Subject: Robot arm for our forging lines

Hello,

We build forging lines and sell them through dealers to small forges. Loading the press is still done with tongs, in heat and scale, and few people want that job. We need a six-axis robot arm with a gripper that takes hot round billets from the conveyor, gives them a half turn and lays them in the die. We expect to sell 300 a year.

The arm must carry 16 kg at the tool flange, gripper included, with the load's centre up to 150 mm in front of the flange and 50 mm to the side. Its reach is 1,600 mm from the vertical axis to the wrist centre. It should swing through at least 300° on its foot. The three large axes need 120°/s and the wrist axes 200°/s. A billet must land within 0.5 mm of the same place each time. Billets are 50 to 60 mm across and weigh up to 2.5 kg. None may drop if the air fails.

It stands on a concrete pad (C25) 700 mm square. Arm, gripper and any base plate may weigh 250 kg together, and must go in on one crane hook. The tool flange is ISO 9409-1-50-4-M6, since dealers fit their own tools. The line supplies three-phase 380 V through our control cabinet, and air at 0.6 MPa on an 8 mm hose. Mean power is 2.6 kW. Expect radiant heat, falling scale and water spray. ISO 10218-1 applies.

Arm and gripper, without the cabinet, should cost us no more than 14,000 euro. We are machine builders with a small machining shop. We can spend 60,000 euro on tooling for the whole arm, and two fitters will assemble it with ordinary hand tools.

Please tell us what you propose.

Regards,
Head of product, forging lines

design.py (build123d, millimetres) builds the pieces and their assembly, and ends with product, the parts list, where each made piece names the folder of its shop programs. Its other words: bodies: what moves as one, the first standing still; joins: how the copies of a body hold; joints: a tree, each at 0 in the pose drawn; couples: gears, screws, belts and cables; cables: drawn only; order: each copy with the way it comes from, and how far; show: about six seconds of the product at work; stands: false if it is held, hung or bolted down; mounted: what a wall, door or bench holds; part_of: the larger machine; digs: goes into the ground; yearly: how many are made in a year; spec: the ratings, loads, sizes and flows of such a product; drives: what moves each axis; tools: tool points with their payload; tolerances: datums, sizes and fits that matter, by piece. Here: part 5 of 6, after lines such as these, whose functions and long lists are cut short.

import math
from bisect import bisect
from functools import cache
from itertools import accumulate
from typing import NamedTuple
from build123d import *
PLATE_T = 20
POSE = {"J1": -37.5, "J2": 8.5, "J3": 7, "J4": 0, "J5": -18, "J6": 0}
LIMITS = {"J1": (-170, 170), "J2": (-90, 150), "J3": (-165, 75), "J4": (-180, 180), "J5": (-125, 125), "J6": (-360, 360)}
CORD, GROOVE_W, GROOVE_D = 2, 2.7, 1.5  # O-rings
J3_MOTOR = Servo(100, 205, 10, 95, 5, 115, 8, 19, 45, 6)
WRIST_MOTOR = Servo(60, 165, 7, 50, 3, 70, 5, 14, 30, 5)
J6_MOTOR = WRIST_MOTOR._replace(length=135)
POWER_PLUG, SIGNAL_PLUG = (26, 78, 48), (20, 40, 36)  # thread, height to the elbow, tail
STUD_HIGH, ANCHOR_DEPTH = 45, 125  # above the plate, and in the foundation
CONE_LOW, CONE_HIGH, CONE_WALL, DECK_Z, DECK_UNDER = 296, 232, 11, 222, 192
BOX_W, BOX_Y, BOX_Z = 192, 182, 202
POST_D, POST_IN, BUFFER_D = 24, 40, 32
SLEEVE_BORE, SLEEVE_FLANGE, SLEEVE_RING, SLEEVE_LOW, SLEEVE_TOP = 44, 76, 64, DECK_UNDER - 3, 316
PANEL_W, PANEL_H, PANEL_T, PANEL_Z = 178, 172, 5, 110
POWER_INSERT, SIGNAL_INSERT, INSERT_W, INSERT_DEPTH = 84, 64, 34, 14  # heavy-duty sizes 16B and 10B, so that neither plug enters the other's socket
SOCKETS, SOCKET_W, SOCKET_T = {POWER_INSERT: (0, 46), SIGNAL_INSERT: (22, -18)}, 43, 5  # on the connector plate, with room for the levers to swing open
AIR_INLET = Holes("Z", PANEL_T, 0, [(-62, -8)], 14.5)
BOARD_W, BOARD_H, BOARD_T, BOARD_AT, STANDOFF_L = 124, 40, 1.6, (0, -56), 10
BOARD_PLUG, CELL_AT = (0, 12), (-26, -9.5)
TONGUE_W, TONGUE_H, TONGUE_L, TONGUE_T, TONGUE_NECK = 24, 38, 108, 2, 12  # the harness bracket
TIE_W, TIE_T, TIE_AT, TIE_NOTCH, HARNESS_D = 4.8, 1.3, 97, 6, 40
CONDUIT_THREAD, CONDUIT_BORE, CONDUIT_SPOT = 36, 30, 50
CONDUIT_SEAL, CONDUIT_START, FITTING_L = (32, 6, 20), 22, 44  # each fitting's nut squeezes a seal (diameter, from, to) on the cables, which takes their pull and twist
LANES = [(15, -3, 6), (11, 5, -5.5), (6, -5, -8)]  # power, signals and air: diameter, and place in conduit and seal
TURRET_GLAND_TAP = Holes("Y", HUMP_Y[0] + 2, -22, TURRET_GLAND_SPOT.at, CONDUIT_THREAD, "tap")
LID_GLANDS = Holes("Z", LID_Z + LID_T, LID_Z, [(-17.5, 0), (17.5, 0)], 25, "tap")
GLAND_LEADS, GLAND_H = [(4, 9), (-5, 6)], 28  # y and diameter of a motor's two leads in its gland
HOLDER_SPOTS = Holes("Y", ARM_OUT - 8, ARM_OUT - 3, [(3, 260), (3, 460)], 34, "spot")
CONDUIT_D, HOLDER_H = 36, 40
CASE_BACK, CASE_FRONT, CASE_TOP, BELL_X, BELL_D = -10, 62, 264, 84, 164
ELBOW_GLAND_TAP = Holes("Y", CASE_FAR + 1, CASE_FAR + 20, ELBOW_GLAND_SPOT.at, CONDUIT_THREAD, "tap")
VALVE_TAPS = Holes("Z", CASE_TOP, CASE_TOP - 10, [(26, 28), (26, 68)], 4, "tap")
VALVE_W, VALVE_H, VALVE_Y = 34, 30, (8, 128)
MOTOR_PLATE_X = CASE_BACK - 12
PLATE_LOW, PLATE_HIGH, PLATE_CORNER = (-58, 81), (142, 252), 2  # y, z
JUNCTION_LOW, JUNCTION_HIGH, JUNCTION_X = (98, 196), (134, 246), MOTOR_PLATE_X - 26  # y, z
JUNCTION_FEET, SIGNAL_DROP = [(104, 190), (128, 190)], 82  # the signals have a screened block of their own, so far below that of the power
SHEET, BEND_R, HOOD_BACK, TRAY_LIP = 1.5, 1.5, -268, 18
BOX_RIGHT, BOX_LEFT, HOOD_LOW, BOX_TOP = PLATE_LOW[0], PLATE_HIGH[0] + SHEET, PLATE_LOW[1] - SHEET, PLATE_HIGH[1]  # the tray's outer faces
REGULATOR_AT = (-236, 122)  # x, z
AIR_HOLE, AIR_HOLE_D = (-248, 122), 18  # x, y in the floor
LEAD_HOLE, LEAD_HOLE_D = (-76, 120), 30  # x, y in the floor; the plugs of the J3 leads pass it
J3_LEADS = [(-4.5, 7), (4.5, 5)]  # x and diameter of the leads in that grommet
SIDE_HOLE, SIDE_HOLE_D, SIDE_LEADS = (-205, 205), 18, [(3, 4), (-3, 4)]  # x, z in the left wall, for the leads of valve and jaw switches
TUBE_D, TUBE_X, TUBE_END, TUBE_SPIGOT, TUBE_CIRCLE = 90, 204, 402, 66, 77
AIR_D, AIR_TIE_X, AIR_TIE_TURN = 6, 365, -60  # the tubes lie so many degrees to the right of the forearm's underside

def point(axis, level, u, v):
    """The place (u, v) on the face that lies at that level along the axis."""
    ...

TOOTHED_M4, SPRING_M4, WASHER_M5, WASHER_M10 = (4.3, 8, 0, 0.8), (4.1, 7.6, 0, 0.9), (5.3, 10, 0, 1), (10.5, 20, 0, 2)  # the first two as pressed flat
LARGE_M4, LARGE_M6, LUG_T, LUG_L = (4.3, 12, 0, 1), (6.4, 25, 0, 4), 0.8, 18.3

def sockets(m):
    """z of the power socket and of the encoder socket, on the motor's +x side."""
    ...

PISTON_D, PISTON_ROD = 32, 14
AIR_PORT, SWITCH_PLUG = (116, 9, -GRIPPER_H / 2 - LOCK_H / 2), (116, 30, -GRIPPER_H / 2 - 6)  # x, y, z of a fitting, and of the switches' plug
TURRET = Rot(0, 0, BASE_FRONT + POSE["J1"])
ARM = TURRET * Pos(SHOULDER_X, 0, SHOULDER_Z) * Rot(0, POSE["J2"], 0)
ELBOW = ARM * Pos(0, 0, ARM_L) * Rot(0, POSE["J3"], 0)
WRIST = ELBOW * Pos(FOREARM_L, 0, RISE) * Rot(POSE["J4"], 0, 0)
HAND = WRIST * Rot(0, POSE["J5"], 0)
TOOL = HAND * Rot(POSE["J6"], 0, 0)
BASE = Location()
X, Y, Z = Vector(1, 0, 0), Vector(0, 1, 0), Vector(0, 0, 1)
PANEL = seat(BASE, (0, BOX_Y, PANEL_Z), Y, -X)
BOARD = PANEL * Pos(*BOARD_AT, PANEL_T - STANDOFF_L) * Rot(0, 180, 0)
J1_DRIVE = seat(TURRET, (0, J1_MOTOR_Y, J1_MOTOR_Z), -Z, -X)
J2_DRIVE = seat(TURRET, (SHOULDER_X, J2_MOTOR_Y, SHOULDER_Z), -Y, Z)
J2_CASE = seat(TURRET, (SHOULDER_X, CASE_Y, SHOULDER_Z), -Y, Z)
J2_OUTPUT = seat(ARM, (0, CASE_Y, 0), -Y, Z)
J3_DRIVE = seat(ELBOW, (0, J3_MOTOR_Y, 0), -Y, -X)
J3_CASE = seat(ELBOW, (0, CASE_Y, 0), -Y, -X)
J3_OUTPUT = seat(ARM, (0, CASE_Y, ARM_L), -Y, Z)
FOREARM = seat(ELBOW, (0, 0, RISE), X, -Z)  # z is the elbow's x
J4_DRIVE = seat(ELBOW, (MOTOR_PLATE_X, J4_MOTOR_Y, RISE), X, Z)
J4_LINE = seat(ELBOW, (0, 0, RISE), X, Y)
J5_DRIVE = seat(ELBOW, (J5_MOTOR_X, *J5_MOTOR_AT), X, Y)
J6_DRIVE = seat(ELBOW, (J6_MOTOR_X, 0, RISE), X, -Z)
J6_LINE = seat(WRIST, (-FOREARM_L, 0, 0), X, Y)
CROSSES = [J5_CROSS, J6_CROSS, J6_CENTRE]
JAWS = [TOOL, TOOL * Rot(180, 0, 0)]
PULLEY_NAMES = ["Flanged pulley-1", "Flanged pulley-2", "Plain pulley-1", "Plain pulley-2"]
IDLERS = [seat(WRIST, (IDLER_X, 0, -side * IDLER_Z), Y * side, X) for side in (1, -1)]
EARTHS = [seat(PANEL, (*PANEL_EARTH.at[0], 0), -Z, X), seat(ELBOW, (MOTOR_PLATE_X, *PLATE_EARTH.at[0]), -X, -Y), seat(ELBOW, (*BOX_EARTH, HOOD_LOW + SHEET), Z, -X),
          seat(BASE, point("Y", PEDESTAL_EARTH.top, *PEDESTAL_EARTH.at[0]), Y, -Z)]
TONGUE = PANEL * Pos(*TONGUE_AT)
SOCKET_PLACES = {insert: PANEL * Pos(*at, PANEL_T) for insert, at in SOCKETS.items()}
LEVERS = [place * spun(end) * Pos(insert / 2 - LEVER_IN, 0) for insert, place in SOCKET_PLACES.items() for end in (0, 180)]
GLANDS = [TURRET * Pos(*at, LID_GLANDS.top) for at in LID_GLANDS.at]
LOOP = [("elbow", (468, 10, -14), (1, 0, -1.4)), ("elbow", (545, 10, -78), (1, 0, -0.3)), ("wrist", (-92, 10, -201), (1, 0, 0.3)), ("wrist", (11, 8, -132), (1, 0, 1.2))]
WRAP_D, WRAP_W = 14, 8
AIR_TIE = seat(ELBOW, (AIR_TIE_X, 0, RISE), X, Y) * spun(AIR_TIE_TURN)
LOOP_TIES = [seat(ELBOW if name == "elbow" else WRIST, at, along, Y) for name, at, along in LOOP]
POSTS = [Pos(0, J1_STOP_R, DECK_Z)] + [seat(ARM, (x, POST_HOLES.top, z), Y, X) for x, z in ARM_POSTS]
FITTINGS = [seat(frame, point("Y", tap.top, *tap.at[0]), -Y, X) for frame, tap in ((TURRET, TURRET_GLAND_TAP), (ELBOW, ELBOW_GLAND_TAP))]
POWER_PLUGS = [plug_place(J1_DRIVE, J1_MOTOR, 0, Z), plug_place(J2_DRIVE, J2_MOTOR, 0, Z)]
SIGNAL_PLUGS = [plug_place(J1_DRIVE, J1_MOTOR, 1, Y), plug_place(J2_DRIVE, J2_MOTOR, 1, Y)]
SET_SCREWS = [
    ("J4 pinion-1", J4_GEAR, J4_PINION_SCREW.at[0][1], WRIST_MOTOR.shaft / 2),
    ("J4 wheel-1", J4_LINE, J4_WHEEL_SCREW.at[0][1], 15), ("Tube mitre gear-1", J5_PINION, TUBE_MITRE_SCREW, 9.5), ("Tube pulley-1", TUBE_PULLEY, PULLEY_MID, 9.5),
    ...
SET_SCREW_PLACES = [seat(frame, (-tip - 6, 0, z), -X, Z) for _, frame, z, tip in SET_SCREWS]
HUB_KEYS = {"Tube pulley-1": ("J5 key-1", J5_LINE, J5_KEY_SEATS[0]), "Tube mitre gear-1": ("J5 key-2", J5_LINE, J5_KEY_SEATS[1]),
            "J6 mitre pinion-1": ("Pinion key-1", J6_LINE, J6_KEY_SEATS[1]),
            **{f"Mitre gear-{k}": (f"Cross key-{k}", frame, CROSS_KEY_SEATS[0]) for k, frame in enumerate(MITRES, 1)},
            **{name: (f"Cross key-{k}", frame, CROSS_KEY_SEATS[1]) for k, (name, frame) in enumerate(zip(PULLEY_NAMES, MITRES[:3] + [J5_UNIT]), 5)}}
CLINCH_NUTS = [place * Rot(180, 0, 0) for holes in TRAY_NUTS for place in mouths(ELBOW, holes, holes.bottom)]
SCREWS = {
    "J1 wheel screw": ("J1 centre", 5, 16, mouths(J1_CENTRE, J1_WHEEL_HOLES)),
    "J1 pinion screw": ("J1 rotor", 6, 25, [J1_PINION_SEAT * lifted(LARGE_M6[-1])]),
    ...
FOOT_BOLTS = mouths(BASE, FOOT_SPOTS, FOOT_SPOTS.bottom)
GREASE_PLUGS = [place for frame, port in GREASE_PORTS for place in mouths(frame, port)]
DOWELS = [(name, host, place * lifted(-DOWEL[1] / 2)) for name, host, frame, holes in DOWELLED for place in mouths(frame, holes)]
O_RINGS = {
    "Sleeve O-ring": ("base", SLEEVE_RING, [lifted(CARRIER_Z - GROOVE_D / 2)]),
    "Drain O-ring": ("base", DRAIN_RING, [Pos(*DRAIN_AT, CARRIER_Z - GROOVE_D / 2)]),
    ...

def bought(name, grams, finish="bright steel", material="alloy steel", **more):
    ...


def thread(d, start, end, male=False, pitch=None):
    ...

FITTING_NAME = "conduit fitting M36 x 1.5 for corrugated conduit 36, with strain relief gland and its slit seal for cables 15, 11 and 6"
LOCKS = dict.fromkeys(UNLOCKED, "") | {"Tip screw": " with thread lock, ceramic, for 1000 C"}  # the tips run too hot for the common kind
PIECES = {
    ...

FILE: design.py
    "Panel plug": bought("heavy-duty connector size 16B, hood with keyed insert and gland, 32 poles and earth, 500 V 16 A", 360, "#8c8f92 paint", "aluminium"),
    "Signal socket": bought("heavy-duty connector size 10B, bulkhead housing with keyed insert, 42 poles, 50 V 10 A", 180, "#8c8f92 paint", "aluminium"),
    "Signal plug": bought("heavy-duty connector size 10B, hood with keyed insert and gland, 42 poles, 50 V 10 A", 280, "#8c8f92 paint", "aluminium"),
    "Panel lever": bought("clip-on locking lever for heavy-duty housings of size B, a spring clip with rollers", 22, "black plastic", "stainless steel and PC"),
    "Air inlet": bought("bulkhead push-in union M14 x 1, for air tube 8 and 6", 25, "nickel", "brass", threads=[thread(14, (0, 0, 0), (0, 0, -18), True, 1)]),
    "Air inlet nut": bought("lock nut M14 x 1", 3, "nickel", "brass", threads=[thread(14, (0, 0, 0), (0, 0, 4), pitch=1)]),
    "Lid gland": bought("cable gland M25 x 1.5 with a two-hole seal, 9 and 6", 20, "black plastic", "PA6", threads=[thread(LID_GLANDS.d, (0, 0, 0), (0, 0, -8), True)]),
    "Power plug": bought("angled circular motor plug, keyed, 6 pins, 500 V 30 A", 130, "#2a2c28 paint", "aluminium", threads=[thread(POWER_PLUG[0], (0, 0, 0), (0, 0, 12), pitch=1.5)]),
    "Encoder plug": bought("angled circular encoder plug, keyed, 7 pins, 250 V 5 A", 55, "#2a2c28 paint", "aluminium", threads=[thread(SIGNAL_PLUG[0], (0, 0, 0), (0, 0, 12), pitch=1.5)]),
    "Junction block": bought("plug-in terminal block, keyed, 24 poles, 500 V 12 A", 75, "#8c8f92 plastic", "PA6 and brass"),
    "Signal block": bought("plug-in terminal block for signals, keyed, with screen clamps, 32 poles, 50 V 2 A", 70, "#8c8f92 plastic", "PA6 and brass"),
    "Conduit fitting": bought(FITTING_NAME, 42, "black plastic", "PA6", threads=[thread(CONDUIT_THREAD, (0, 0, 0), (0, 0, -11), True)]),
    "Conduit seal": bought(FITTING_NAME, 8, "black rubber", "rubber"), "Window bush": bought("nylon cable bush for a 44 hole", 4, "black plastic", "PA6"),
    "Conduit holder": bought("conduit holder 36 with foot", 26, "black plastic", "PA6"),
    "Lead grommet": bought("slit rubber grommet 30, for two cables", 6, "black rubber", "rubber"), "Air grommet": bought("rubber grommet 18 x 6", 2, "black rubber", "rubber"),
    "Side grommet": bought("slit rubber grommet 18, for two cables", 2.5, "light grey rubber", "rubber"), "Key hole plug": bought("rubber plug for a 9.5 hole, 8 long", 0.7, "black rubber", "rubber"),
    "Air valve": bought("solenoid valve 5/2, G1/8, 24 V 3 W, with push-in fittings", 220, "aluminium", "aluminium"),
    "Air regulator": bought("pressure regulator G1/8 with gauge and bracket, 10 bar", 230, "#9a9a96 paint", "aluminium"),
    "Grease plug": bought("sealing screw plug M8, hexagon socket", 5, "zinc steel", "steel", threads=[thread(8, (0, 0, 0), (0, 0, -8), True)]),
    "Lifting point plug": bought("sealing screw plug M12, hexagon socket", 13, "zinc steel", "steel", threads=[thread(12, (0, 0, 0), (0, 0, -12), True)]),
    "Earth lug": bought("earth lug for an M4 screw and 2.5 mm2, crimped", 0.8, "tin", "copper, tinned"),
    "Harness tie": bought("nylon tie strap, 4.8 wide, 200 long", 1.2, "white plastic", "PA6", flexible=True),
    "Air tube tie": bought("nylon tie strap, 4.8 wide, 370 long", 2.2, "white plastic", "PA6", flexible=True),
    # Each anchor bears 20 kN in the foundation, against 1.8 kN at the peak of J2. They are ordered at full length, but drawn and weighed only down to the floor
    "Anchor stud": bought(f"bonded anchor stud M16 with resin capsule, set {ANCHOR_DEPTH} deep in concrete C25", 100, "zinc steel", "steel", hosted=True,
                          threads=[thread(16, (0, 0, 0), (0, 0, -STUD_HIGH - PLATE_T), male=True)]),
    "Anchor screw": bought(f"countersunk anchor screw M12 with its bonded sleeve, set {ANCHOR_DEPTH} deep in concrete C25", 28, "blackened steel", "steel", hosted=True,
                           threads=[thread(12, (0, 0, -8), (0, 0, -PLATE_T), male=True)]),
    "Anchor washer": {"bought": "ISO7089 M16"}, "Anchor nut": {"bought": "ISO4032 M16"},
    "Earth washer": bought("serrated lock washer M4, DIN 6798 A", 0.2, "zinc steel", "steel"), "Lock washer": bought("spring lock washer M4, DIN 127 B, 4.1 x 7.6 x 0.9", 0.2, "zinc steel", "steel"),
    "Tray nut": {"bought": "CLINCH M4"}, "J5 motor washer": {"bought": "ISO7089 M5"}, "Idler screw": {"bought": "ISO7380 M4x25 with thread lock"},
    "Foot washer": {"bought": "ISO7089 M16"}, "Foot bolt": {"bought": "ISO4017 M16x40", "finish": "blackened steel"},
    "Hub washer": {"bought": "ISO7089 M10"}, "Foot dowel": {"bought": "ISO2338 10x24"}, "Box earth nut": {"bought": "ISO4032 M4"},
    "J1 pinion washer": bought("shaft end washer 6.4x25x4, hardened", 14, "zinc steel", "steel"), "J6 shaft washer": bought("large washer ISO7093 M4", 0.8, "zinc steel", "steel"),
    "Idler washer": bought("large washer ISO7093 M4", 0.8, "zinc steel", "steel"),
    "Standoff": {"bought": f"STANDOFF M3x{STANDOFF_L}"}, "Regulator nut": {"bought": "ISO4032 M4"},
    "Set screw": {"bought": "ISO4026 M4x6 with thread lock"}, "Dowel": {"bought": "ISO2338 6x16"},

    **{name: {"bought": f"ISO4762 M{d}x{length}" + LOCKS.get(name, " with thread lock"), "finish": "blackened steel"} for name, (_, d, length, _) in SCREWS.items()},
    **{name: {"bought": f"ORING {bore:g}x{CORD}"} for name, (_, bore, _) in O_RINGS.items()},
}


def copies(name, *numbers):
    """Those copies of a piece; all of a screw or an O-ring, if no numbers are given."""
    table = SCREWS.get(name) or O_RINGS.get(name)
    return [f"{name}-{k}" for k in numbers or range(1, len(table[-1]) + 1 if table else 2)]


def ones(*names):
    return [f"{name}-1" for name in names]


def with_screw(*hubs):
    """Hubs with their set screws and loose keys."""
    return [copy for hub in hubs for copy in (hub, set_screw(hub))] + [hub_key(hub) for hub in hubs if hub in HUB_KEYS]


def hub_key(hub):
    return HUB_KEYS[hub][0]


def set_screw(hub):
    return f"Set screw-{[s[0] for s in SET_SCREWS].index(hub) + 1}"


def cross_body(k):
    return [f"Cross shaft-{k}", *copies("Cross bearing inner ring", 2 * k - 1, 2 * k), *with_screw(f"Mitre gear-{k}", PULLEY_NAMES[k - 1])]


def jaw_body(k):
    return ([f"{name}-{k}" for name in ("Gripper jaw", "Finger bracket", "Heat barrier", "Finger", "Finger tip")]
            + copies("Bracket screw", *range(4 * k - 3, 4 * k + 1)) + copies("Finger screw", 2 * k - 1, 2 * k) + copies("Tip screw", 2 * k - 1, 2 * k))


BODIES = {
    "base": ones("Floor plate", "Pedestal", "J1 reducer carrier") + copies("Grease plug", 15),
    "turret": ones("Turret", "J1 reducer case", "J1 lip seal", "J1 motor", "J2 motor", "J2 reducer case", "Conduit fitting", "Conduit seal", "Well lid")
    + copies("Lid gland", 1, 2) + copies("Power plug", 1, 2) + copies("Encoder plug", 1, 2) + copies("Grease plug", 1, 2, 3),
    "lower arm": ones("Lower arm", "J2 reducer carrier", "J3 reducer carrier", "J3 stop post", "J3 stop buffer") + copies("Stop post", 2) + copies("Stop buffer", 2) + copies("Conduit holder", 1, 2)
    + copies("Grease plug", 4, 5) + copies("Hub washer", *range(1, 21)),
    "elbow": ones("Elbow housing", "J3 motor", "J3 reducer case", "Motor plate", "Motor bridge", "Junction block", "Box hood", "Box tray", "Lead grommet", "Air grommet", "Air valve", "Air regulator",
                  "J4 motor", "J5 motor", "J6 motor", "J4 shaft bearing outer ring", "J5 rear bearing outer ring", "J5 motor belt", "Forearm bell", "Forearm tube", "Forearm flare",
                  "J4 cap", "J4 reducer case", "Air tube tie", "Motor slide", "Signal block", "Side grommet", "Box earth nut", "J4 lip seal", "J5 lip seal", "Window bush", "Lifting point plug")
    + ["Conduit fitting-2", "Conduit seal-2"] + copies("Earth washer", 2, 3, 5, 6) + copies("Earth lug", 2, 3) + copies("Lock washer", 2, 3) + copies("Tray nut", *range(1, 7))
    + copies("Grease plug", 6, 7, 8, 9) + copies("Regulator nut", 1, 2) + copies("J5 motor washer", 1, 2, 3, 4),
    "wrist": ones("Wrist housing", "J4 reducer carrier", "Bearing spacer", "J5 front bearing outer ring", "J5 wrist belt", "J6 wrist belt", "Left wrist cover", "Right wrist cover",
                  "J5 reducer case", "Hand bearing inner ring", "J6 front bearing outer ring", "Bearing cap") + copies("Cartridge", 1, 2, 3) + copies("Cross bearing outer ring", *range(1, 7))
    + copies("Cross lip seal", 1, 2, 3) + copies("Key hole plug", *range(1, 6)) + copies("Grease plug", 10, 11, 12)
    + copies("Idler eccentric", 1, 2) + copies("Idler inner ring", 1, 2) + copies("Idler washer", 1, 2) + copies("Idler screw", 1, 2),
    "J5 idler": ["Idler outer ring-1"], "J6 idler": ["Idler outer ring-2"],
    "hand": ones("Hand housing", "J5 reducer output", "Hand bearing outer ring", "J6 reducer case") + copies("Grease plug", 13, 14),
    "flange": ones("Tool flange", "J6 reducer output", "Gripper adapter", "Gripper body", "Check valve"),
    "left jaw": jaw_body(1), "right jaw": jaw_body(2), "gripper pinion": ones("Gripper pinion"),
    "J1 centre": ones("J1 reducer centre shaft", "J1 wheel"), "J1 rotor": ones("J1 rotor", "J1 pinion", "J1 pinion washer"),
    "J2 rotor": ones("J2 rotor", "J2 reducer input gear"), "J3 rotor": ones("J3 rotor", "J3 reducer input gear"),
    "J4 shaft": ones("J4 shaft", "J4 reducer input shaft", "J4 shaft bearing inner ring") + copies("J4 key", 1, 2) + with_screw("J4 wheel-1"),
    "J4 rotor": ones("J4 rotor") + with_screw("J4 pinion-1"),
    "J5 input": ones("J5 reducer wave generator") + with_screw("Plain pulley-2"), "J5 cross": cross_body(1),
    "J5 shaft": ones("J5 shaft", "J5 rear bearing inner ring", "J5 front bearing inner ring", "Needle bearing") + with_screw("Tube mitre gear-1", "Tube pulley-1"),
    "J5 rotor": ones("J5 rotor") + with_screw("Motor pulley-1"),
    "J6 input": ones("J6 reducer wave generator") + with_screw("Mitre gear-4"), "J6 centre": cross_body(3), "J6 cross": cross_body(2),
    "J6 shaft": ones("J6 shaft", "J6 rotor", "J6 mitre pinion", "Mesh spacer", "J6 front bearing inner ring", "J6 shaft washer", "Coupling key")
    + [hub_key("J6 mitre pinion-1")] + with_screw("J6 coupling-1"),
}
for name, entry in {**SCREWS, **O_RINGS}.items():
    if entry[0] in BODIES:
        BODIES[entry[0]] += copies(name)
for k, (name, _, _) in enumerate(DOWELS, 1):
    BODIES[name] += copies("Dowel", k)


def spot(frame, *at):
    return [round(v, 3) for v in (frame * Pos(*at)).position]


def way(frame, direction=Z):
    return [round(v, 6) for v in (frame * Pos(*direction)).position - frame.position]


def hinge(name, on, moves, frame, axis=Z, at=(0, 0, 0)):
    joint = {"name": name, "type": "hinge", "on": on, "moves": moves, "at": spot(frame, *at), "axis": way(frame, axis)}
    return joint | ({"range": [limit - POSE[name] for limit in LIMITS[name]]} if name in LIMITS else {})


def spindle(name, on, frame, z=0):
    return hinge(name, on, name, frame, at=(0, 0, z))


def couple(follows, drive, follower, driver, **how):
    return {"follows": follows, "drive": drive, "between": [follower, driver], **how}


def drive(joint, motor_torque, ratio, limit, speed, **more):
    """Torques at the joint: the motor's through gearing of 80% efficiency, or the reducer's own rating if that is less."""
    rated = min(0.8 * motor_torque * ratio, limit)
    return {"joint": joint, "by": ones(f"{joint} motor", f"{joint} rotor"), "rated": round(rated), "peak": round(min(2.4 * motor_torque * ratio, 2.1 * limit)),
            "speed": speed, "brake": True, **more}


# ---------------------------------------------------------------- order of assembly
def put(names, frame=None, direction=Z, travel=80):
    names = names if isinstance(names, list) else [names if names[0] == "@" or names[-1].isdigit() and "-" in names[-3:] else f"{names}-1"]
    return {"put": names} | ({"from": way(frame, direction), "travel": travel} if frame is not None else {})


def stretched_on(name, *numbers):
    return {"put": copies(name, *numbers), "in_place": "wound"}


def tied(name, *numbers):
    return {"put": copies(name, *numbers), "in_place": "tied"}


def earth_stack(k):
    return [put([f"{name}-{k}"], EARTHS[k - 1], Z, 12) for name in ("Earth washer", "Earth lug", "Lock washer")]


def driven(name, *numbers):
    _, _, length, places = SCREWS[name]
    return put(copies(name, *numbers), places[numbers[0] - 1 if numbers else 0], Z, length + 5)


def from_the_side(name, places, frame, along, across):
    """Copies that come in towards the frame's axis, and then along their own."""
    radial = [Vector(p.X, p.Y).normalized() for p in ((frame.inverse() * place).position for place in places)]
    return [{"put": [f"{name}-{k}"], "path": [way(place, Z * along), way(frame, out * across)]} for k, (place, out) in enumerate(zip(places, radial), 1)]


def locked(hub):
    return put([set_screw(hub)], SET_SCREW_PLACES[[s[0] for s in SET_SCREWS].index(hub)], Z, 16)


def keyed(hub):
    return put([hub_key(hub)], HUB_KEYS[hub][1], X, 5)


def dowelled(host):
    pins = {f"Dowel-{k}": place for k, (_, into, place) in enumerate(DOWELS, 1) if into == host}
    return put(list(pins), next(iter(pins.values())), Z, 12)


def group(name, *steps):
    return {"group": name, "steps": list(steps)}


def with_dowels(host, *way_in):
    """Its dowels are pressed in on the bench, over an anvil, so that the force passes no bearing."""
    name = f"dowelled {host.lower().replace('-', ' ')}"
    return [group(name, put([host]), dowelled(host)), put(f"@{name}", *way_in)]


def rings(name, k=1):
    return [f"{name} inner ring-{k}", f"{name} outer ring-{k}"]


def whole_motor(axis):
    return put(ones(f"{axis} motor", f"{axis} rotor"))


def stop(post, buffer, place):
    return [put(post, place, Z, POST_IN + 5), put(buffer, place, Z, 45)]


def fitting(k):
    return put([f"Conduit fitting-{k}", f"Conduit seal-{k}"], FITTINGS[k - 1], Z, 15)


def grease(k):
    return put([f"Grease plug-{k}"], GREASE_PLUGS[k - 1], Z, 12)


def cartridge(k):
    frame = CROSSES[k - 1]
    return group(f"cartridge {k}", put([f"Cartridge-{k}"]), put(rings("Cross bearing", 2 * k - 1), frame, -Z, 10),
                 put([f"Cross lip seal-{k}"], frame, Z, 18), put(rings("Cross bearing", 2 * k), frame, Z, 10), stretched_on("Cartridge O-ring", k),
                 put([f"Cross shaft-{k}"], frame, Z, 50), keyed(f"Mitre gear-{k}"), put([f"Mitre gear-{k}"], frame, -Z, 20), locked(f"Mitre gear-{k}"))


def cartridge_in(k):
    return [cartridge(k), put(f"@cartridge {k}", CROSSES[k - 1], Z, 50), driven("Cartridge screw", *range(4 * k - 3, 4 * k + 1)),
            keyed(PULLEY_NAMES[k - 1]), put([PULLEY_NAMES[k - 1]], CROSSES[k - 1], Z, 20), locked(PULLEY_NAMES[k - 1])]


def idler(k):
    return [group(f"idler {k}", put([f"Idler eccentric-{k}"]), put(rings("Idler", k), IDLERS[k - 1], Z, 10)), put(f"@idler {k}", IDLERS[k - 1], Z, 20),
            put([f"Idler washer-{k}"], IDLERS[k - 1], Z, 5), put([f"Idler screw-{k}"], IDLERS[k - 1], Z, 30)]


def finger(k):
    jaw = JAWS[k - 1]
    return [*with_dowels(f"Finger bracket-{k}", jaw, Y, 25), driven("Bracket screw", *range(4 * k - 3, 4 * k + 1)), put([f"Heat barrier-{k}"], jaw, Y, 10),
            group(f"finger {k}", put([f"Finger-{k}"]), put([f"Finger tip-{k}"], jaw, -Y, 10), driven("Tip screw", 2 * k - 1, 2 * k)),
            put(f"@finger {k}", jaw, Y, 20), driven("Finger screw", 2 * k - 1, 2 * k)]


ORDER = [
    put("Floor plate"), put(copies("Foot dowel", 1, 2), BASE, Z, 20),
    group("J1 axis",
          put("Turret"), put("J1 lip seal", BASE, -Z, 60),
          group("J1 reducer", put(ones("J1 reducer case", "J1 reducer carrier", "J1 reducer centre shaft")), stretched_on("J1 case O-ring"),
                put("J1 wheel", BASE, Z, 20), driven("J1 wheel screw")),
          put("@J1 reducer", BASE, -Z, 60), driven("J1 case screw"),
          group("pedestal", put("Pedestal"), put("Cable sleeve", BASE, Z, 40), put("Sleeve liner-2", BASE, -Z, 30), put("Sleeve O-ring", BASE, Z, 110),
                put("Drain O-ring", BASE, Z, 12), grease(15), *stop("Stop post-1", "Stop buffer-1", POSTS[0]), *earth_stack(4), driven("Pedestal earth screw")),
          put("@pedestal", BASE, -Z, 120), driven("J1 carrier screw"), put("Sleeve liner-1", BASE, Z, 100)),
    put("@J1 axis", BASE, Z, 50), *from_the_side("Foot washer", FOOT_BOLTS, BASE, 10, 260), *from_the_side("Foot bolt", FOOT_BOLTS, BASE, 45, 260),
    put("Anchor stud", BASE, Z, 30), put("Anchor washer", BASE, Z, 50), put("Anchor nut", BASE, Z, 50), put(copies("Anchor screw", 1, 2, 3), BASE, Z, 30),
    group("connector plate", put("Connector plate"), put(copies("Standoff", 1, 2, 3, 4), PANEL, Z, 15), put("Battery board", BOARD, Z, 10), driven("Board screw"),
          put("Panel socket", PANEL, Z, 20), put("Signal socket", PANEL, Z, 20), driven("Socket screw"), put("Air inlet", PANEL, Z, 25), put("Air inlet nut", PANEL, -Z, 20),
          put("Harness bracket", PANEL, -Z, 20), driven("Harness screw"), tied("Harness tie"), *earth_stack(1), driven("Panel earth screw")),
    put("@connector plate", PANEL, Z, 120), driven("Panel screw"), put("Panel plug", PANEL, Z, 20), put("Signal plug", PANEL, Z, 20),
    *[put([f"Panel lever-{k}"], place, X, 30) for k, place in enumerate(LEVERS, 1)],
    group("J1 motor", whole_motor("J1"), stretched_on("Main motor O-ring", 1), put("J1 pinion", J1_DRIVE, Z, 55), put("J1 pinion washer", J1_DRIVE, Z, 35), driven("J1 pinion screw")),
    put("@J1 motor", BASE, Z, 110), driven("J1 motor screw"),
    group("J2 reducer", put(ones("J2 reducer case", "J2 reducer carrier", "J2 reducer input gear")), stretched_on("J2 case O-ring"), put(["Carrier O-ring-1"], J2_OUTPUT, Z, 5)),
    put("@J2 reducer", J2_CASE, Z, 90), driven("J2 case screw"),
    group("J2 motor", whole_motor("J2"), stretched_on("Main motor O-ring", 2)), put("@J2 motor", J2_DRIVE, -Z, 70), driven("J2 motor screw"), driven("J2 gear screw"),
    grease(1), grease(2), grease(3), fitting(1), put("Well lid", BASE, Z, 10), driven("Lid screw"), put(copies("Lid gland", 1, 2), BASE, Z, 12),
    group("lower arm", put("Lower arm"), *stop("Stop post-2", "Stop buffer-2", POSTS[1]), *stop("J3 stop post", "J3 stop buffer", POSTS[2]),
          grease(4), grease(5), put(copies("Conduit holder", 1, 2), ARM, -Y, 10), driven("Holder screw")),
    put("@lower arm", ARM, -Y, 50), put(copies("Hub washer", *range(1, 13)), ARM, -Y, 85), driven("J2 hub screw"),
    group("elbow", put("Elbow housing"),
          group("J3 reducer", put(ones("J3 reducer case", "J3 reducer carrier", "J3 reducer input gear")), stretched_on("J3 case O-ring"), put(["Carrier O-ring-2"], J3_OUTPUT, Z, 5)),
          put("@J3 reducer", J3_CASE, Z, 90), driven("J3 case screw"),
          group("J3 motor", whole_motor("J3"), stretched_on("J3 motor O-ring")), put("@J3 motor", J3_DRIVE, -Z, 60), driven("J3 motor screw"), driven("J3 gear screw"),
          dowelled("Elbow housing-1"), grease(6), grease(7), grease(8), fitting(2), put("Lifting point plug", ELBOW, Z, 15)),
    put("@elbow", ELBOW, Y, 50), put(copies("Hub washer", *range(13, 21)), ARM, -Y, 85), driven("J3 hub screw"),
    # Wrist and forearm are joined on the bench. While the bell is off, a torque driver with a 300 mm blade lies along the tube, in line with the screws of the J4 case.
    group("forearm", put("Wrist housing"), dowelled("Wrist housing-1"), put("J4 carrier O-ring", WRIST, -X, 10),
          group("inner shafts", put("J5 shaft"), put("Needle bearing", WRIST, X, 16), put(rings("J5 front bearing"), WRIST, X, 40),
                keyed("Tube mitre gear-1"), put("Tube mitre gear", WRIST, X, 30), locked("Tube mitre gear-1"), put("J6 shaft", WRIST, X, 650),
                keyed("J6 mitre pinion-1"), put("J6 mitre pinion", WRIST, X, 60), put("Mesh spacer", WRIST, X, 40)),
          put("@inner shafts", WRIST, -X, 190), put(rings("J6 front bearing"), WRIST, X, 10), put("J6 shaft washer", WRIST, X, 5), driven("J6 shaft screw"),
          put("Bearing cap", WRIST, X, 10), driven("Bearing cap screw"), put("Bearing spacer", WRIST, -X, 610), put("J4 cap", WRIST, -X, 580),
          group("J4 reducer", put(ones("J4 reducer case", "J4 reducer carrier", "J4 reducer input shaft")), put("J4 shaft O-ring", WRIST, -X, 40)),
          put("@J4 reducer", WRIST, -X, 560), stretched_on("J4 case O-ring"), driven("J4 carrier screw"),
          *cartridge_in(1), *cartridge_in(2),
          group("hand", put("Hand housing"), dowelled("Hand housing-1"), grease(13), grease(14), put(rings("Hand bearing"), HAND, -Y, 10),
                group("J6 reducer", put(ones("J6 reducer case", "J6 reducer output", "J6 reducer wave generator")), keyed("Mitre gear-4"),
                      put(["Mitre gear-4"], HAND, -X, 20), locked("Mitre gear-4")),
                put("J6 case O-ring", HAND, X, 20), put("@J6 reducer", HAND, X, 60), driven("J6 case screw"),
                *with_dowels("Tool flange-1", HAND, X, 10), driven("Flange screw")),
          put("@hand", WRIST, X, 130),
          put(ones("J5 reducer case", "J5 reducer output", "J5 reducer wave generator"), WRIST, Y, 40), driven("J5 case screw"),
          put(copies("Hand screw"), HAND, -Y, 80), put(copies("Key hole plug", *range(1, 6)), WRIST, -Y, 12), *cartridge_in(3),
          keyed("Plain pulley-2"), put(["Plain pulley-2"], WRIST, Y, 20), locked("Plain pulley-2"),
          stretched_on("J5 wrist belt"), stretched_on("J6 wrist belt"), *idler(1), *idler(2),
          put("Left wrist cover", WRIST, Y, 25), driven("Left cover screw"), put("Right wrist cover", WRIST, -Y, 25), driven("Right cover screw"), grease(10), grease(11), grease(12),
          group("tube", put("Forearm tube"), put("Forearm flare", ELBOW, X, 10), driven("Front tube screw"), put("J4 lip seal", ELBOW, X, 60), grease(9)),
          put("@tube", ELBOW, -X, 540), put(copies("J4 case screw"), ELBOW, -X, 550), put("Forearm bell", ELBOW, -X, 270), driven("Rear tube screw")),
    put("@forearm", ELBOW, X, 150), *from_the_side("Bell screw", SCREWS["Bell screw"][-1], FOREARM, 120, 150),
    group("J4 shaft", put("J4 shaft"), put(rings("J4 shaft bearing"), ELBOW, -X, 40), put(copies("J4 key", 1, 2), J4_LINE, X, 5), put("J4 wheel", ELBOW, -X, 30), locked("J4 wheel-1")),
    put("@J4 shaft", ELBOW, -X, 520),
    group("motor plate", put("Motor plate"), put("J5 lip seal", ELBOW, -X, 15), put("Window bush", ELBOW, -X, 15), dowelled("Motor plate-1")),
    put("@motor plate", ELBOW, -X, 80), driven("Motor plate screw"), put(rings("J5 rear bearing"), ELBOW, -X, 45),
    put("J4 motor O-ring", ELBOW, -X, 5), group("J4 motor", whole_motor("J4"), put("J4 pinion", ELBOW, X, 20), locked("J4 pinion-1")),
    put("@J4 motor", ELBOW, -X, 45), driven("J4 motor screw"),
    keyed("Tube pulley-1"), put("Tube pulley", ELBOW, -X, 40), locked("Tube pulley-1"), stretched_on("J5 motor belt"),
    group("J5 motor", put("Motor slide"), group("J5 drive", whole_motor("J5"), put("Motor pulley", ELBOW, X, 20), locked("Motor pulley-1")),
          put("@J5 drive", ELBOW, -X, 40), driven("J5 motor screw")),
    put("@J5 motor", ELBOW, -X, 40), put(copies("J5 motor washer", 1, 2, 3, 4), ELBOW, -X, 5), driven("Slide screw"),
    {"put": ["Coupling key-1"], "path": [way(J6_LINE, X * 5), way(J6_LINE, Z * -180)]}, put("Motor bridge", ELBOW, -X, 70),
    group("J6 motor", whole_motor("J6"), put("J6 coupling", ELBOW, X, 30), locked("J6 coupling-1")), put("@J6 motor", ELBOW, -X, 55), driven("J6 motor screw"),
    put(ones("Junction block", "Signal block"), ELBOW, -X, 10), driven("Junction screw"), *earth_stack(2), driven("Plate earth screw"),
    group("tray", put("Box tray"), *[put([f"Tray nut-{k}"], place, Z, 5) for k, place in enumerate(CLINCH_NUTS, 1)],
          put("Air regulator", ELBOW, Y, 10), driven("Regulator screw"), put(copies("Regulator nut", 1, 2), ELBOW, -Y, 10),
          put("Lead grommet", ELBOW, -Z, 6), put("Air grommet", ELBOW, -Z, 6), put("Side grommet", ELBOW, Y, 6),
          driven("Box earth screw"), *earth_stack(3), put("Box earth nut", ELBOW, Z, 12)),
    put("@tray", ELBOW, -X, 270), driven("Tray screw"),  # the box is wired while it stands open
    put("Box hood", ELBOW, Z, 180), put(copies("Earth washer", 5, 6), ELBOW, Z, 5), *[driven("Hood screw", k, k + 1) for k in range(1, 11, 2)],
    put("Air valve", ELBOW, Z, 10), driven("Valve screw"),
    *[put([f"Power plug-{k}"], place, Z, 15) for k, place in enumerate(POWER_PLUGS, 1)],
    *[put([f"Encoder plug-{k}"], place, Z, 15) for k, place in enumerate(SIGNAL_PLUGS, 1)],
    *with_dowels("Gripper adapter-1", TOOL, X, 15), driven("Adapter screw"),
    group("gripper", put(["Gripper body-1", "Gripper pinion-1", "Gripper jaw-1", "Gripper jaw-2"]), dowelled("Gripper jaw-1"), dowelled("Gripper jaw-2")),
    put("@gripper", TOOL, X, 10), driven("Gripper screw"), *finger(1), *finger(2),
    put("Check valve", TOOL, -Z, 10), driven("Check valve screw"), tied("Air tube tie"),
]

# ---------------------------------------------------------------- cables
FRAMES = {"base": BASE, "turret": TURRET, "lower arm": ARM, "elbow": ELBOW, "wrist": WRIST, "flange": TOOL}


def on(body, *places):
    """Points of a cable in a body's frame, each with or without its direction."""
    return [(body, FRAMES[body], *((p[:3], p[3]) if len(p) > 3 else (p, None))) for p in places]


def cable(d, *points, finish="black rubber"):
    places = [Vector(spot(frame, *at)) for _, frame, at, _ in points]
    ways = [(b - a).normalized() for a, b in zip(places, places[1:])]
    return {"d": d, "finish": finish,
            "through": [[body, list(at), way(frame, given) if given else list((before + after).normalized())]
                        for (body, frame, _, given), at, before, after in zip(points, places, ways[:1] + ways, ways + ways[-1:])]}


def contact(insert, across=0, high=0):
    """A place on the back of a contact insert."""
    return SOCKET_PLACES[insert] * Pos(across, high, -INSERT_DEPTH)


# From its tie the harness lies in a loose turn round the pedestal's floor. With the sleeve that gives 700 mm in which to twist, and lets the connector plate come out.
SLACK = [((TONGUE * Pos(0, TONGUE_T + HARNESS_D / 2, -TIE_AT)).position, -Y), (Vector(96, -20, 88), Vector(0.2, -0.9, -0.5)), (Vector(30, -108, 44), Vector(-1, -0.2, -0.1)),
         (Vector(-58, -64, 58), Vector(-0.3, 0.9, 0.4)), (Vector(-28, 5, 107), Vector(0.8, 0.3, 0.7)), (Vector(0, 0, DECK_UNDER - 14), Vector(0, 0.01, 1))]


def riser(start, x, y):
    """From the connector plate through the tie, round the pedestal and up the sleeve, in which it lies at (x, y) of the turret."""
    lane = (TURRET * Pos(x, y)).position
    sides = [along.cross(Z).normalized() for _, along in SLACK]
    slack = [(*(at + side * lane.X - side.cross(along).normalized() * lane.Y), along.normalized()) for (at, along), side in zip(SLACK, sides)]
    return on("base", (*start.position, -Y), *slack) + on("turret", (x, y, SLEEVE_TOP - 8, Z))


def through_lid(k, lead):
    """Through the gland of the J1 (0) or the J2 motor (1)."""
    return [("turret", GLANDS[k], (0, GLAND_LEADS[lead][0], z), Z) for z in (-10, GLAND_H)]


def into_plug(place, size):
    return [("turret", place, (size[2], 0, size[1]), -X)]


def into_socket(frame, m, which, side=0):
    """The end of a lead in a motor's flat socket, from the top or from one side."""
    return [("elbow", frame, (m.side / 2 + (4.5 if side else 9), 9 * side, sockets(m)[which]), Y * -side if side else -X)]


def branch(k, signal, high=7):
    """Where the k-th lead leaves the block of the power (0) or of the signals (1)."""
    return on("elbow", (JUNCTION_X, JUNCTION_LOW[0] + 5 + 8.5 * k, JUNCTION_LOW[1] + high - SIGNAL_DROP * signal, -X))


def out_of_box(k):
    """From the signal block through the grommet in the left wall."""
    x, z = SIDE_HOLE[0], SIDE_HOLE[1] + SIDE_LEADS[k][0]
    return branch(3, 1, 30 - 8 * k) + on("elbow", (-120, 122, z - 45), (x + 18, 112, z - 6), (x, PLATE_HIGH[0] - 4, z, Y), (x, PLATE_HIGH[0] + 5, z, Y))


def hanging(across, high):
    """Through the ties of the loop under the wrist."""
    return [(name, place, (across, high, 0), Z) for (name, _, _), place in zip(LOOP, LOOP_TIES)]


def under_tie(across, d):
    """On the forearm tube, under its tie."""
    return [("elbow", AIR_TIE, (across, -math.sqrt((TUBE_D / 2 + d / 2) ** 2 - across ** 2), 0), Z)]


def along_conduit(across=0, high=0):
    """From the turret's fitting under the shoulder and up the lower arm, with a loop at each joint; so far off the conduit's middle."""
    return (on("turret", (across, GLAND_END, GLAND_Z + high, -Y), (across, GLAND_END - 26, GLAND_Z + high, -Y), (70 + across, -205, 306 + high))
            + on("lower arm", (across + 6, -312 + high, -78), (across + 4, -290 + high, 90),
                 *[(x + across, CONDUIT_Y + high, z + dz, Z) for x, z in HOLDER_SPOTS.at for dz in (-14, 14)], (across - 8, -272 + high, 640), (across + 22, -286 + high, 780))
            + on("elbow", (across + 52, -274 + 0.7 * high, 190 - 0.7 * high), (across + 42, -196, 232 - high)))


def up_the_arm(start, sleeve, inside):
    """From the connector plate to the last loop of the conduit. sleeve, inside: where it lies in the sleeve and in the conduit."""
    return riser(start, *sleeve) + on("turret", (inside[0], -38, GLAND_Z + inside[1], -Y)) + along_conduit(*inside)


def into_elbow(across, high, *more):
    return on("elbow", *[(ELBOW_GLAND[0] + across, y, ELBOW_GLAND[2] - high, Y) for y in (ELBOW_GLAND[1] - 26, ELBOW_GLAND[1], *more)])


AIR, EARTH, LUG_END = "#d8d5cc plastic", "#7fa820 plastic", (LUG_L, 0, TOOTHED_M4[-1] + 2)
GLAND_Z, GLAND_END = TURRET_GLAND_TAP.at[0][1], TURRET_GLAND_TAP.top - CONDUIT_START
ELBOW_GLAND = (ELBOW_GLAND_TAP.at[0][0], ELBOW_GLAND_TAP.top - CONDUIT_START, ELBOW_GLAND_TAP.at[0][1])
CONDUIT_Y, REGULATOR_Y = HOLDER_SPOTS.bottom - HOLDER_H, BOX_LEFT + 26
LEADS = (7, 5)  # power with brake, and encoder, of J3 to J6
(POWER_D, *POWER_LANE), (SIGNAL_D, *SIGNAL_LANE), (_, *AIR_LANE) = LANES
# Rails, all from the cabinet through two plugs of different sizes (panel plug: 18 phases, 12 brake cores and earth; signal plug: 24 encoder cores, 6 for valve and jaw sensors):
#   motor phases, from six servo drives on 3 x 380 V, 5 kVA: J1 4.5 A (7 peak), J2 6 A (11), J3 3.5 A (10), J4 1.5 A (4.5), J5 1.5 A (2.5), J6 0.9 A (1.2)
#     each drive limits the peak to what its reducer bears, and guards its motor against overload from the current that it has drawn
#   24 V 6 A: six brakes, each on a relay of the cabinet and on two cores of its motor's power lead; the air valve, 0.13 A, on an output of the I/O board;
#     the two jaw sensors, 0.02 A, on two of its inputs: jaws that shut on nothing stop the arm and the press
#   5 V 1.5 A: six absolute encoders, each on its drive's input through its encoder lead; 3.6 V from the battery board keeps their turn counts
#   The stop buttons of pendant and cabinet and the gate switch open a two-channel safety relay: it cuts the drives, and the brakes close.
CABLES = [
    # to the cabinet, and the air hose
    *[cable(d, *on("base", (-x, BOX_Y + PANEL_T + out, PANEL_Z + z, Y), (lane - 10, 410, PANEL_Z - 30 + 0.6 * z), (lane + 30, 540, 24), (lane + 100, 700, d / 2)))
      for d, (x, z), out, lane in ((20, SOCKETS[POWER_INSERT], 110, 10), (14, SOCKETS[SIGNAL_INSERT], 110, -12), (8, AIR_INLET.at[0], 12, 40))],
    # J1 and J2: power with brake (4 x 1 + 2 x 0.5 mm2), encoder; all cables in the arm are rated for 360 degrees of twist a metre
    cable(9, *riser(contact(POWER_INSERT, -12, -8), -15, 1), *through_lid(0, 0), *on("turret", (-55, 15, 445), (-110, 45, 405), (-150, 92, 405)), *into_plug(POWER_PLUGS[0], POWER_PLUG)),
    cable(6, *riser(contact(SIGNAL_INSERT, -8, 6), -14, -8), *through_lid(0, 1), *on("turret", (-70, -5, 432), (-150, 70, 400), (-182, 140, 470), (-150, 178, 560), (-112, 176, 598)),
          *into_plug(SIGNAL_PLUGS[0], SIGNAL_PLUG)),
    cable(9, *riser(contact(POWER_INSERT, 0, -8), 14.5, 4), *through_lid(1, 0), *on("turret", (26, 14, 490), (80, 35, 562), (145, 78, 578)), *into_plug(POWER_PLUGS[1], POWER_PLUG)),
    cable(6, *riser(contact(SIGNAL_INSERT, 2, 6), 15, -6), *through_lid(1, 1), *on("turret", (34, 12, 470), (80, 60, 535), (86, 170, 556), (92, 250, 545)),
          *into_plug(SIGNAL_PLUGS[1], SIGNAL_PLUG)),
    # the conduit, and in it the power cable (21 x 0.75 mm2) and the screened signal cable (15 pairs) of J3 to J6; past the window bush their sheaths end, and the cores bend singly
    cable(CONDUIT_D, *along_conduit(), *into_elbow(0, 0), finish="black plastic"),
    cable(POWER_D, *up_the_arm(contact(POWER_INSERT, -28, -4), (-3, 11.5), POWER_LANE), *into_elbow(*POWER_LANE, 10),
          *on("elbow", (MOTOR_PLATE_X, 63, 228, -X), (JUNCTION_X - 6, 63, 230, -X), (JUNCTION_X - 38, 94, 232, Y), (JUNCTION_X, 126, 234, X))),
    cable(SIGNAL_D, *up_the_arm(contact(SIGNAL_INSERT, -22, 4), (4, -0.5), SIGNAL_LANE), *into_elbow(*SIGNAL_LANE, 24),
          *on("elbow", (MOTOR_PLATE_X, 69, 209, -X), (JUNCTION_X - 30, 88, 184, 2 * Y - 3 * Z), (JUNCTION_X, 110, 154, X))),
    # power and encoder leads of J5, J4, J6 and J3
    *[cable(LEADS[k], *branch(0, k), *on("elbow", *via), *into_socket(J5_DRIVE, WRIST_MOTOR, k)) for k, via in enumerate(([(-128, 88, 212)], [(-150, 104, 160), (-192, 84, 200)]))],
    *[cable(LEADS[k], *branch(1, k), *on("elbow", *via), *into_socket(J4_DRIVE, WRIST_MOTOR, k)) for k, via in enumerate(([(-102, 96, 198)], [(-135, 110, 150), (-162, 92, 190)]))],
    *[cable(LEADS[k], *branch(2, k), *on("elbow", *via, (-180 - 26 * k, 84, 91)), *into_socket(J6_DRIVE, J6_MOTOR, k, 1))
      for k, via in enumerate(([(-125, 120, 196), (-178, 116, 140)], [(-100, 108, 120), (-175, 114, 112)]))],
    *[cable(d, *branch(3, k), *on("elbow", *inside, (LEAD_HOLE[0] + x, LEAD_HOLE[1], HOOD_LOW + 6, -Z), (LEAD_HOLE[0] + x, LEAD_HOLE[1], HOOD_LOW - 4, -Z), outside),
            *into_socket(J3_DRIVE, J3_MOTOR, k, -1)) for k, ((x, d), inside, outside) in enumerate(zip(J3_LEADS, ([(-76, 135, 172), (-82, 132, 122)], []), ((-66, 156, 46), (-58, 182, 52))))],
    # valve coil, and the jaw sensors' lead, which crosses the bell and follows the air tubes
    cable(4, *out_of_box(0), *on("elbow", (-160, 160, 212), (-30, 150, 240), (VALVE_TAPS.at[0][0] - 8, 152, 274), (VALVE_TAPS.at[0][0], VALVE_Y[1], CASE_TOP + 15, -Y))),
    cable(4, *out_of_box(1), *on("elbow", (-160, 160, 200), (-10, 150, 196), (70, 108, 200), (108, 10, 217), (150, -52, 184), (205, -54, 136), (290, -45, 110)),
          *under_tie(8.3, 4), *on("elbow", (412, -25, 58)), *hanging(0, -3.5), *on("flange", (68, SWITCH_PLUG[1] - 6, -62), (*SWITCH_PLUG, X))),
    # air: conduit, regulator, valve, and a hanging pair of spark-proof tubes to the check valves
    cable(AIR_D, *up_the_arm(PANEL * Pos(*AIR_INLET.at[0], PANEL_T - 18), (-4.5, -3.5), AIR_LANE), *into_elbow(*AIR_LANE, 30),
          *on("elbow", (MOTOR_PLATE_X, 83, 218, -X), (-75, 83, 214), (-135, 100, 228), (-232, 120, 170), (*AIR_HOLE, HOOD_LOW + 6, -Z), (*AIR_HOLE, HOOD_LOW - 4, -Z),
              (HOOD_BACK + 2, 140, 52, Y - X), (HOOD_BACK - 22, 164, 90, Z), (REGULATOR_AT[0] - 30, REGULATOR_Y, REGULATOR_AT[1], X)), finish=AIR),
    cable(AIR_D, *on("elbow", (REGULATOR_AT[0] + 30, REGULATOR_Y, REGULATOR_AT[1], X), (-130, 172, 152), (-72, 164, 235), (-62, 115, 280), (-44, 62, 280), (-6, 48, CASE_TOP + 14, X)), finish=AIR),
    *[cable(AIR_D, *on("elbow", (60, 48 + 10 * s, CASE_TOP + 14, X), (112, 18 + 4 * s, 258), (156, -38 + 3 * s, 204 - 3 * s), (205, -56, 148 - 4 * s), (290, -49, 120 - 3.2 * s)),
            *under_tie(3.1 * s, AIR_D), *on("elbow", (416, -30 + 3.4 * s, 64 - 1.5 * s)), *hanging(3.1 * s, 1), *on("flange", (68, AIR_PORT[1] * s, -60), (AIR_PORT[0], AIR_PORT[1] * s, AIR_PORT[2], X)), finish=AIR) for s in (1, -1)],
    # the wraps of tape on that loop
    *[cable(WRAP_D, *[(name, place, (0, 0, end * WRAP_W / 2), Z) for end in (-1, 1)], finish="black plastic") for (name, _, _), place in zip(LOOP, LOOP_TIES)],
    # earth: from the power insert to the connector plate and, with slack, to the pedestal; from the junction block to the motor plate and to the box; the motors have theirs in their leads
    cable(3, ("base", EARTHS[0], LUG_END, X), ("base", contact(POWER_INSERT, 36, -22), (0, 0, -16), None), ("base", contact(POWER_INSERT, 36, -6), (0, 0, 0), Z), finish=EARTH),
    cable(3, ("base", EARTHS[3], LUG_END, X), *on("base", (-62, 140, 84), (-50, 92, 110), (-42, 120, 158)), ("base", contact(POWER_INSERT, 36, 6), (0, 0, 0), Z), finish=EARTH),
    cable(3, ("elbow", EARTHS[1], LUG_END, X), *on("elbow", (MOTOR_PLATE_X - 12, 98, 180), (MOTOR_PLATE_X - 18, 104, JUNCTION_LOW[1], Z)), finish=EARTH),
    cable(3, ("elbow", EARTHS[2], LUG_END, X), *on("elbow", (-156, 134, 104), (-146, 137, 140), (-60, 138, 176), (MOTOR_PLATE_X - 18, 126, JUNCTION_LOW[1], Z)), finish=EARTH),
    # battery board to the signal insert
    cable(4, ("base", BOARD, (*BOARD_PLUG, 11), Z), ("base", contact(SIGNAL_INSERT, 0, -18), (0, 0, -24), None), ("base", contact(SIGNAL_INSERT, 18, -6), (0, 0, 0), Z)),
]

PRESSED = [
    ("Cable sleeve-1", "Pedestal-1"), ("J1 lip seal-1", "Turret-1"), ("Stop post-1", "Pedestal-1"), ("Stop post-2", "Lower arm-1"), ("J3 stop post-1", "Lower arm-1"),
    *[(f"Stop buffer-{k}", f"Stop post-{k}") for k in (1, 2)], ("J3 stop buffer-1", "J3 stop post-1"), *[(f"Standoff-{k}", "Connector plate-1") for k in (1, 2, 3, 4)],
    *[(f"Dowel-{k}", host) for k, (_, host, _) in enumerate(DOWELS, 1)], *[(f"Foot dowel-{k}", "Floor plate-1") for k in (1, 2)],
    *[(f"Sleeve liner-{k}", "Cable sleeve-1") for k in (1, 2)], *[(f"Tray nut-{k}", "Box tray-1") for k in range(1, 7)], ("Window bush-1", "Motor plate-1"),
    ("J4 lip seal-1", "Forearm flare-1"), ("J5 lip seal-1", "Motor plate-1"), *[(f"Cross lip seal-{k}", f"Cartridge-{k}") for k in (1, 2, 3)],
    *[(f"Key hole plug-{k}", "Wrist housing-1") for k in range(1, 6)], ("Coupling key-1", "J6 shaft-1"),  # the sliding key sits tight in a seat of P9
    ("J4 shaft bearing inner ring-1", "J4 shaft-1"), ("J5 rear bearing inner ring-1", "J5 shaft-1"), ("J5 front bearing inner ring-1", "J5 shaft-1"),
    *zip(rings("Hand bearing"), ("Cartridge-3", "Hand housing-1")), ("Needle bearing-1", "J5 shaft-1"),
    *[(f"Cross bearing outer ring-{k}", f"Cartridge-{(k + 1) // 2}") for k in range(1, 7)], *[(f"Idler inner ring-{k}", f"Idler eccentric-{k}") for k in (1, 2)]]
# Both pistons at 6 bar and 80%, closing and opening. Of a jaw's 312 N its guides leave 185 N at the tip, and the serrated vees (friction 0.4) hold 170 N along the billet.
# So the gripper is rated for billets of 3 kg: twice their load at 2.7 g. With it fitted, the controller's tool data keep J4 within 90 degrees, J5 between -20 and 110,
# and J6 within 180: there the loop of tubes, 680 long, has 30 to spare. The bare arm has its whole ranges.
GRIP = [round(0.8 * 0.6 * 2 * math.pi / 4 * (PISTON_D ** 2 - rod_d ** 2)) for rod_d in (PISTON_ROD, 0)]

def held_close(*seats, position=0.03):
    """Seats that centre a reducer, or a motor's gear in it."""
    return {"general": "ISO 2768-mK", "features": [{"at": list(point(s.axis, (s.top + s.bottom) / 2, *s.at[0])), "d": s.d, "size": [-0.025, 0.025], "position": position} for s in seats]}


def seal_track(d, z):
    """Hardened, and plunge-ground without lead, where a lip runs."""
    return {"general": "ISO 2768-mK", "features": [{"at": [0, d / 2, z], "size": "h7", "ra": 0.4}]}


def pinned(holes, position):
    """Dowel holes by which a spare piece fits without reaming."""
    return {"general": "ISO 2768-mK", "features": [{"at": list(point("Y", holes.top - 4, *at)), "d": holes.d, "size": "H7", "position": position} for at in holes.at]}


product = {
    "name": "Six-axis industrial robot arm, 16 kg, 1600 mm, with forging gripper",
    "yearly": 300,
    "pieces": PIECES,
    "bodies": BODIES,
    "joins": [[a, b, "press"] for a, b in PRESSED] + [[f"{name} grommet-1", "Box tray-1", "snap"] for name in ("Lead", "Air", "Side")]
    + [[f"Sleeve liner-{k}", "Cable sleeve-1", "snap"] for k in (1, 2)]
    + [["J4 shaft bearing outer ring-1", "Elbow housing-1", "glue"], ["Harness tie-1", "Harness bracket-1", "tie"], ["Air tube tie-1", "Forearm tube-1", "tie"]]  # the glue is retaining compound
    + [[f"Panel lever-{k}", f"{name} {half}-1", "clamp"] for k, name in enumerate(("Panel", "Panel", "Signal", "Signal"), 1) for half in ("socket", "plug")],
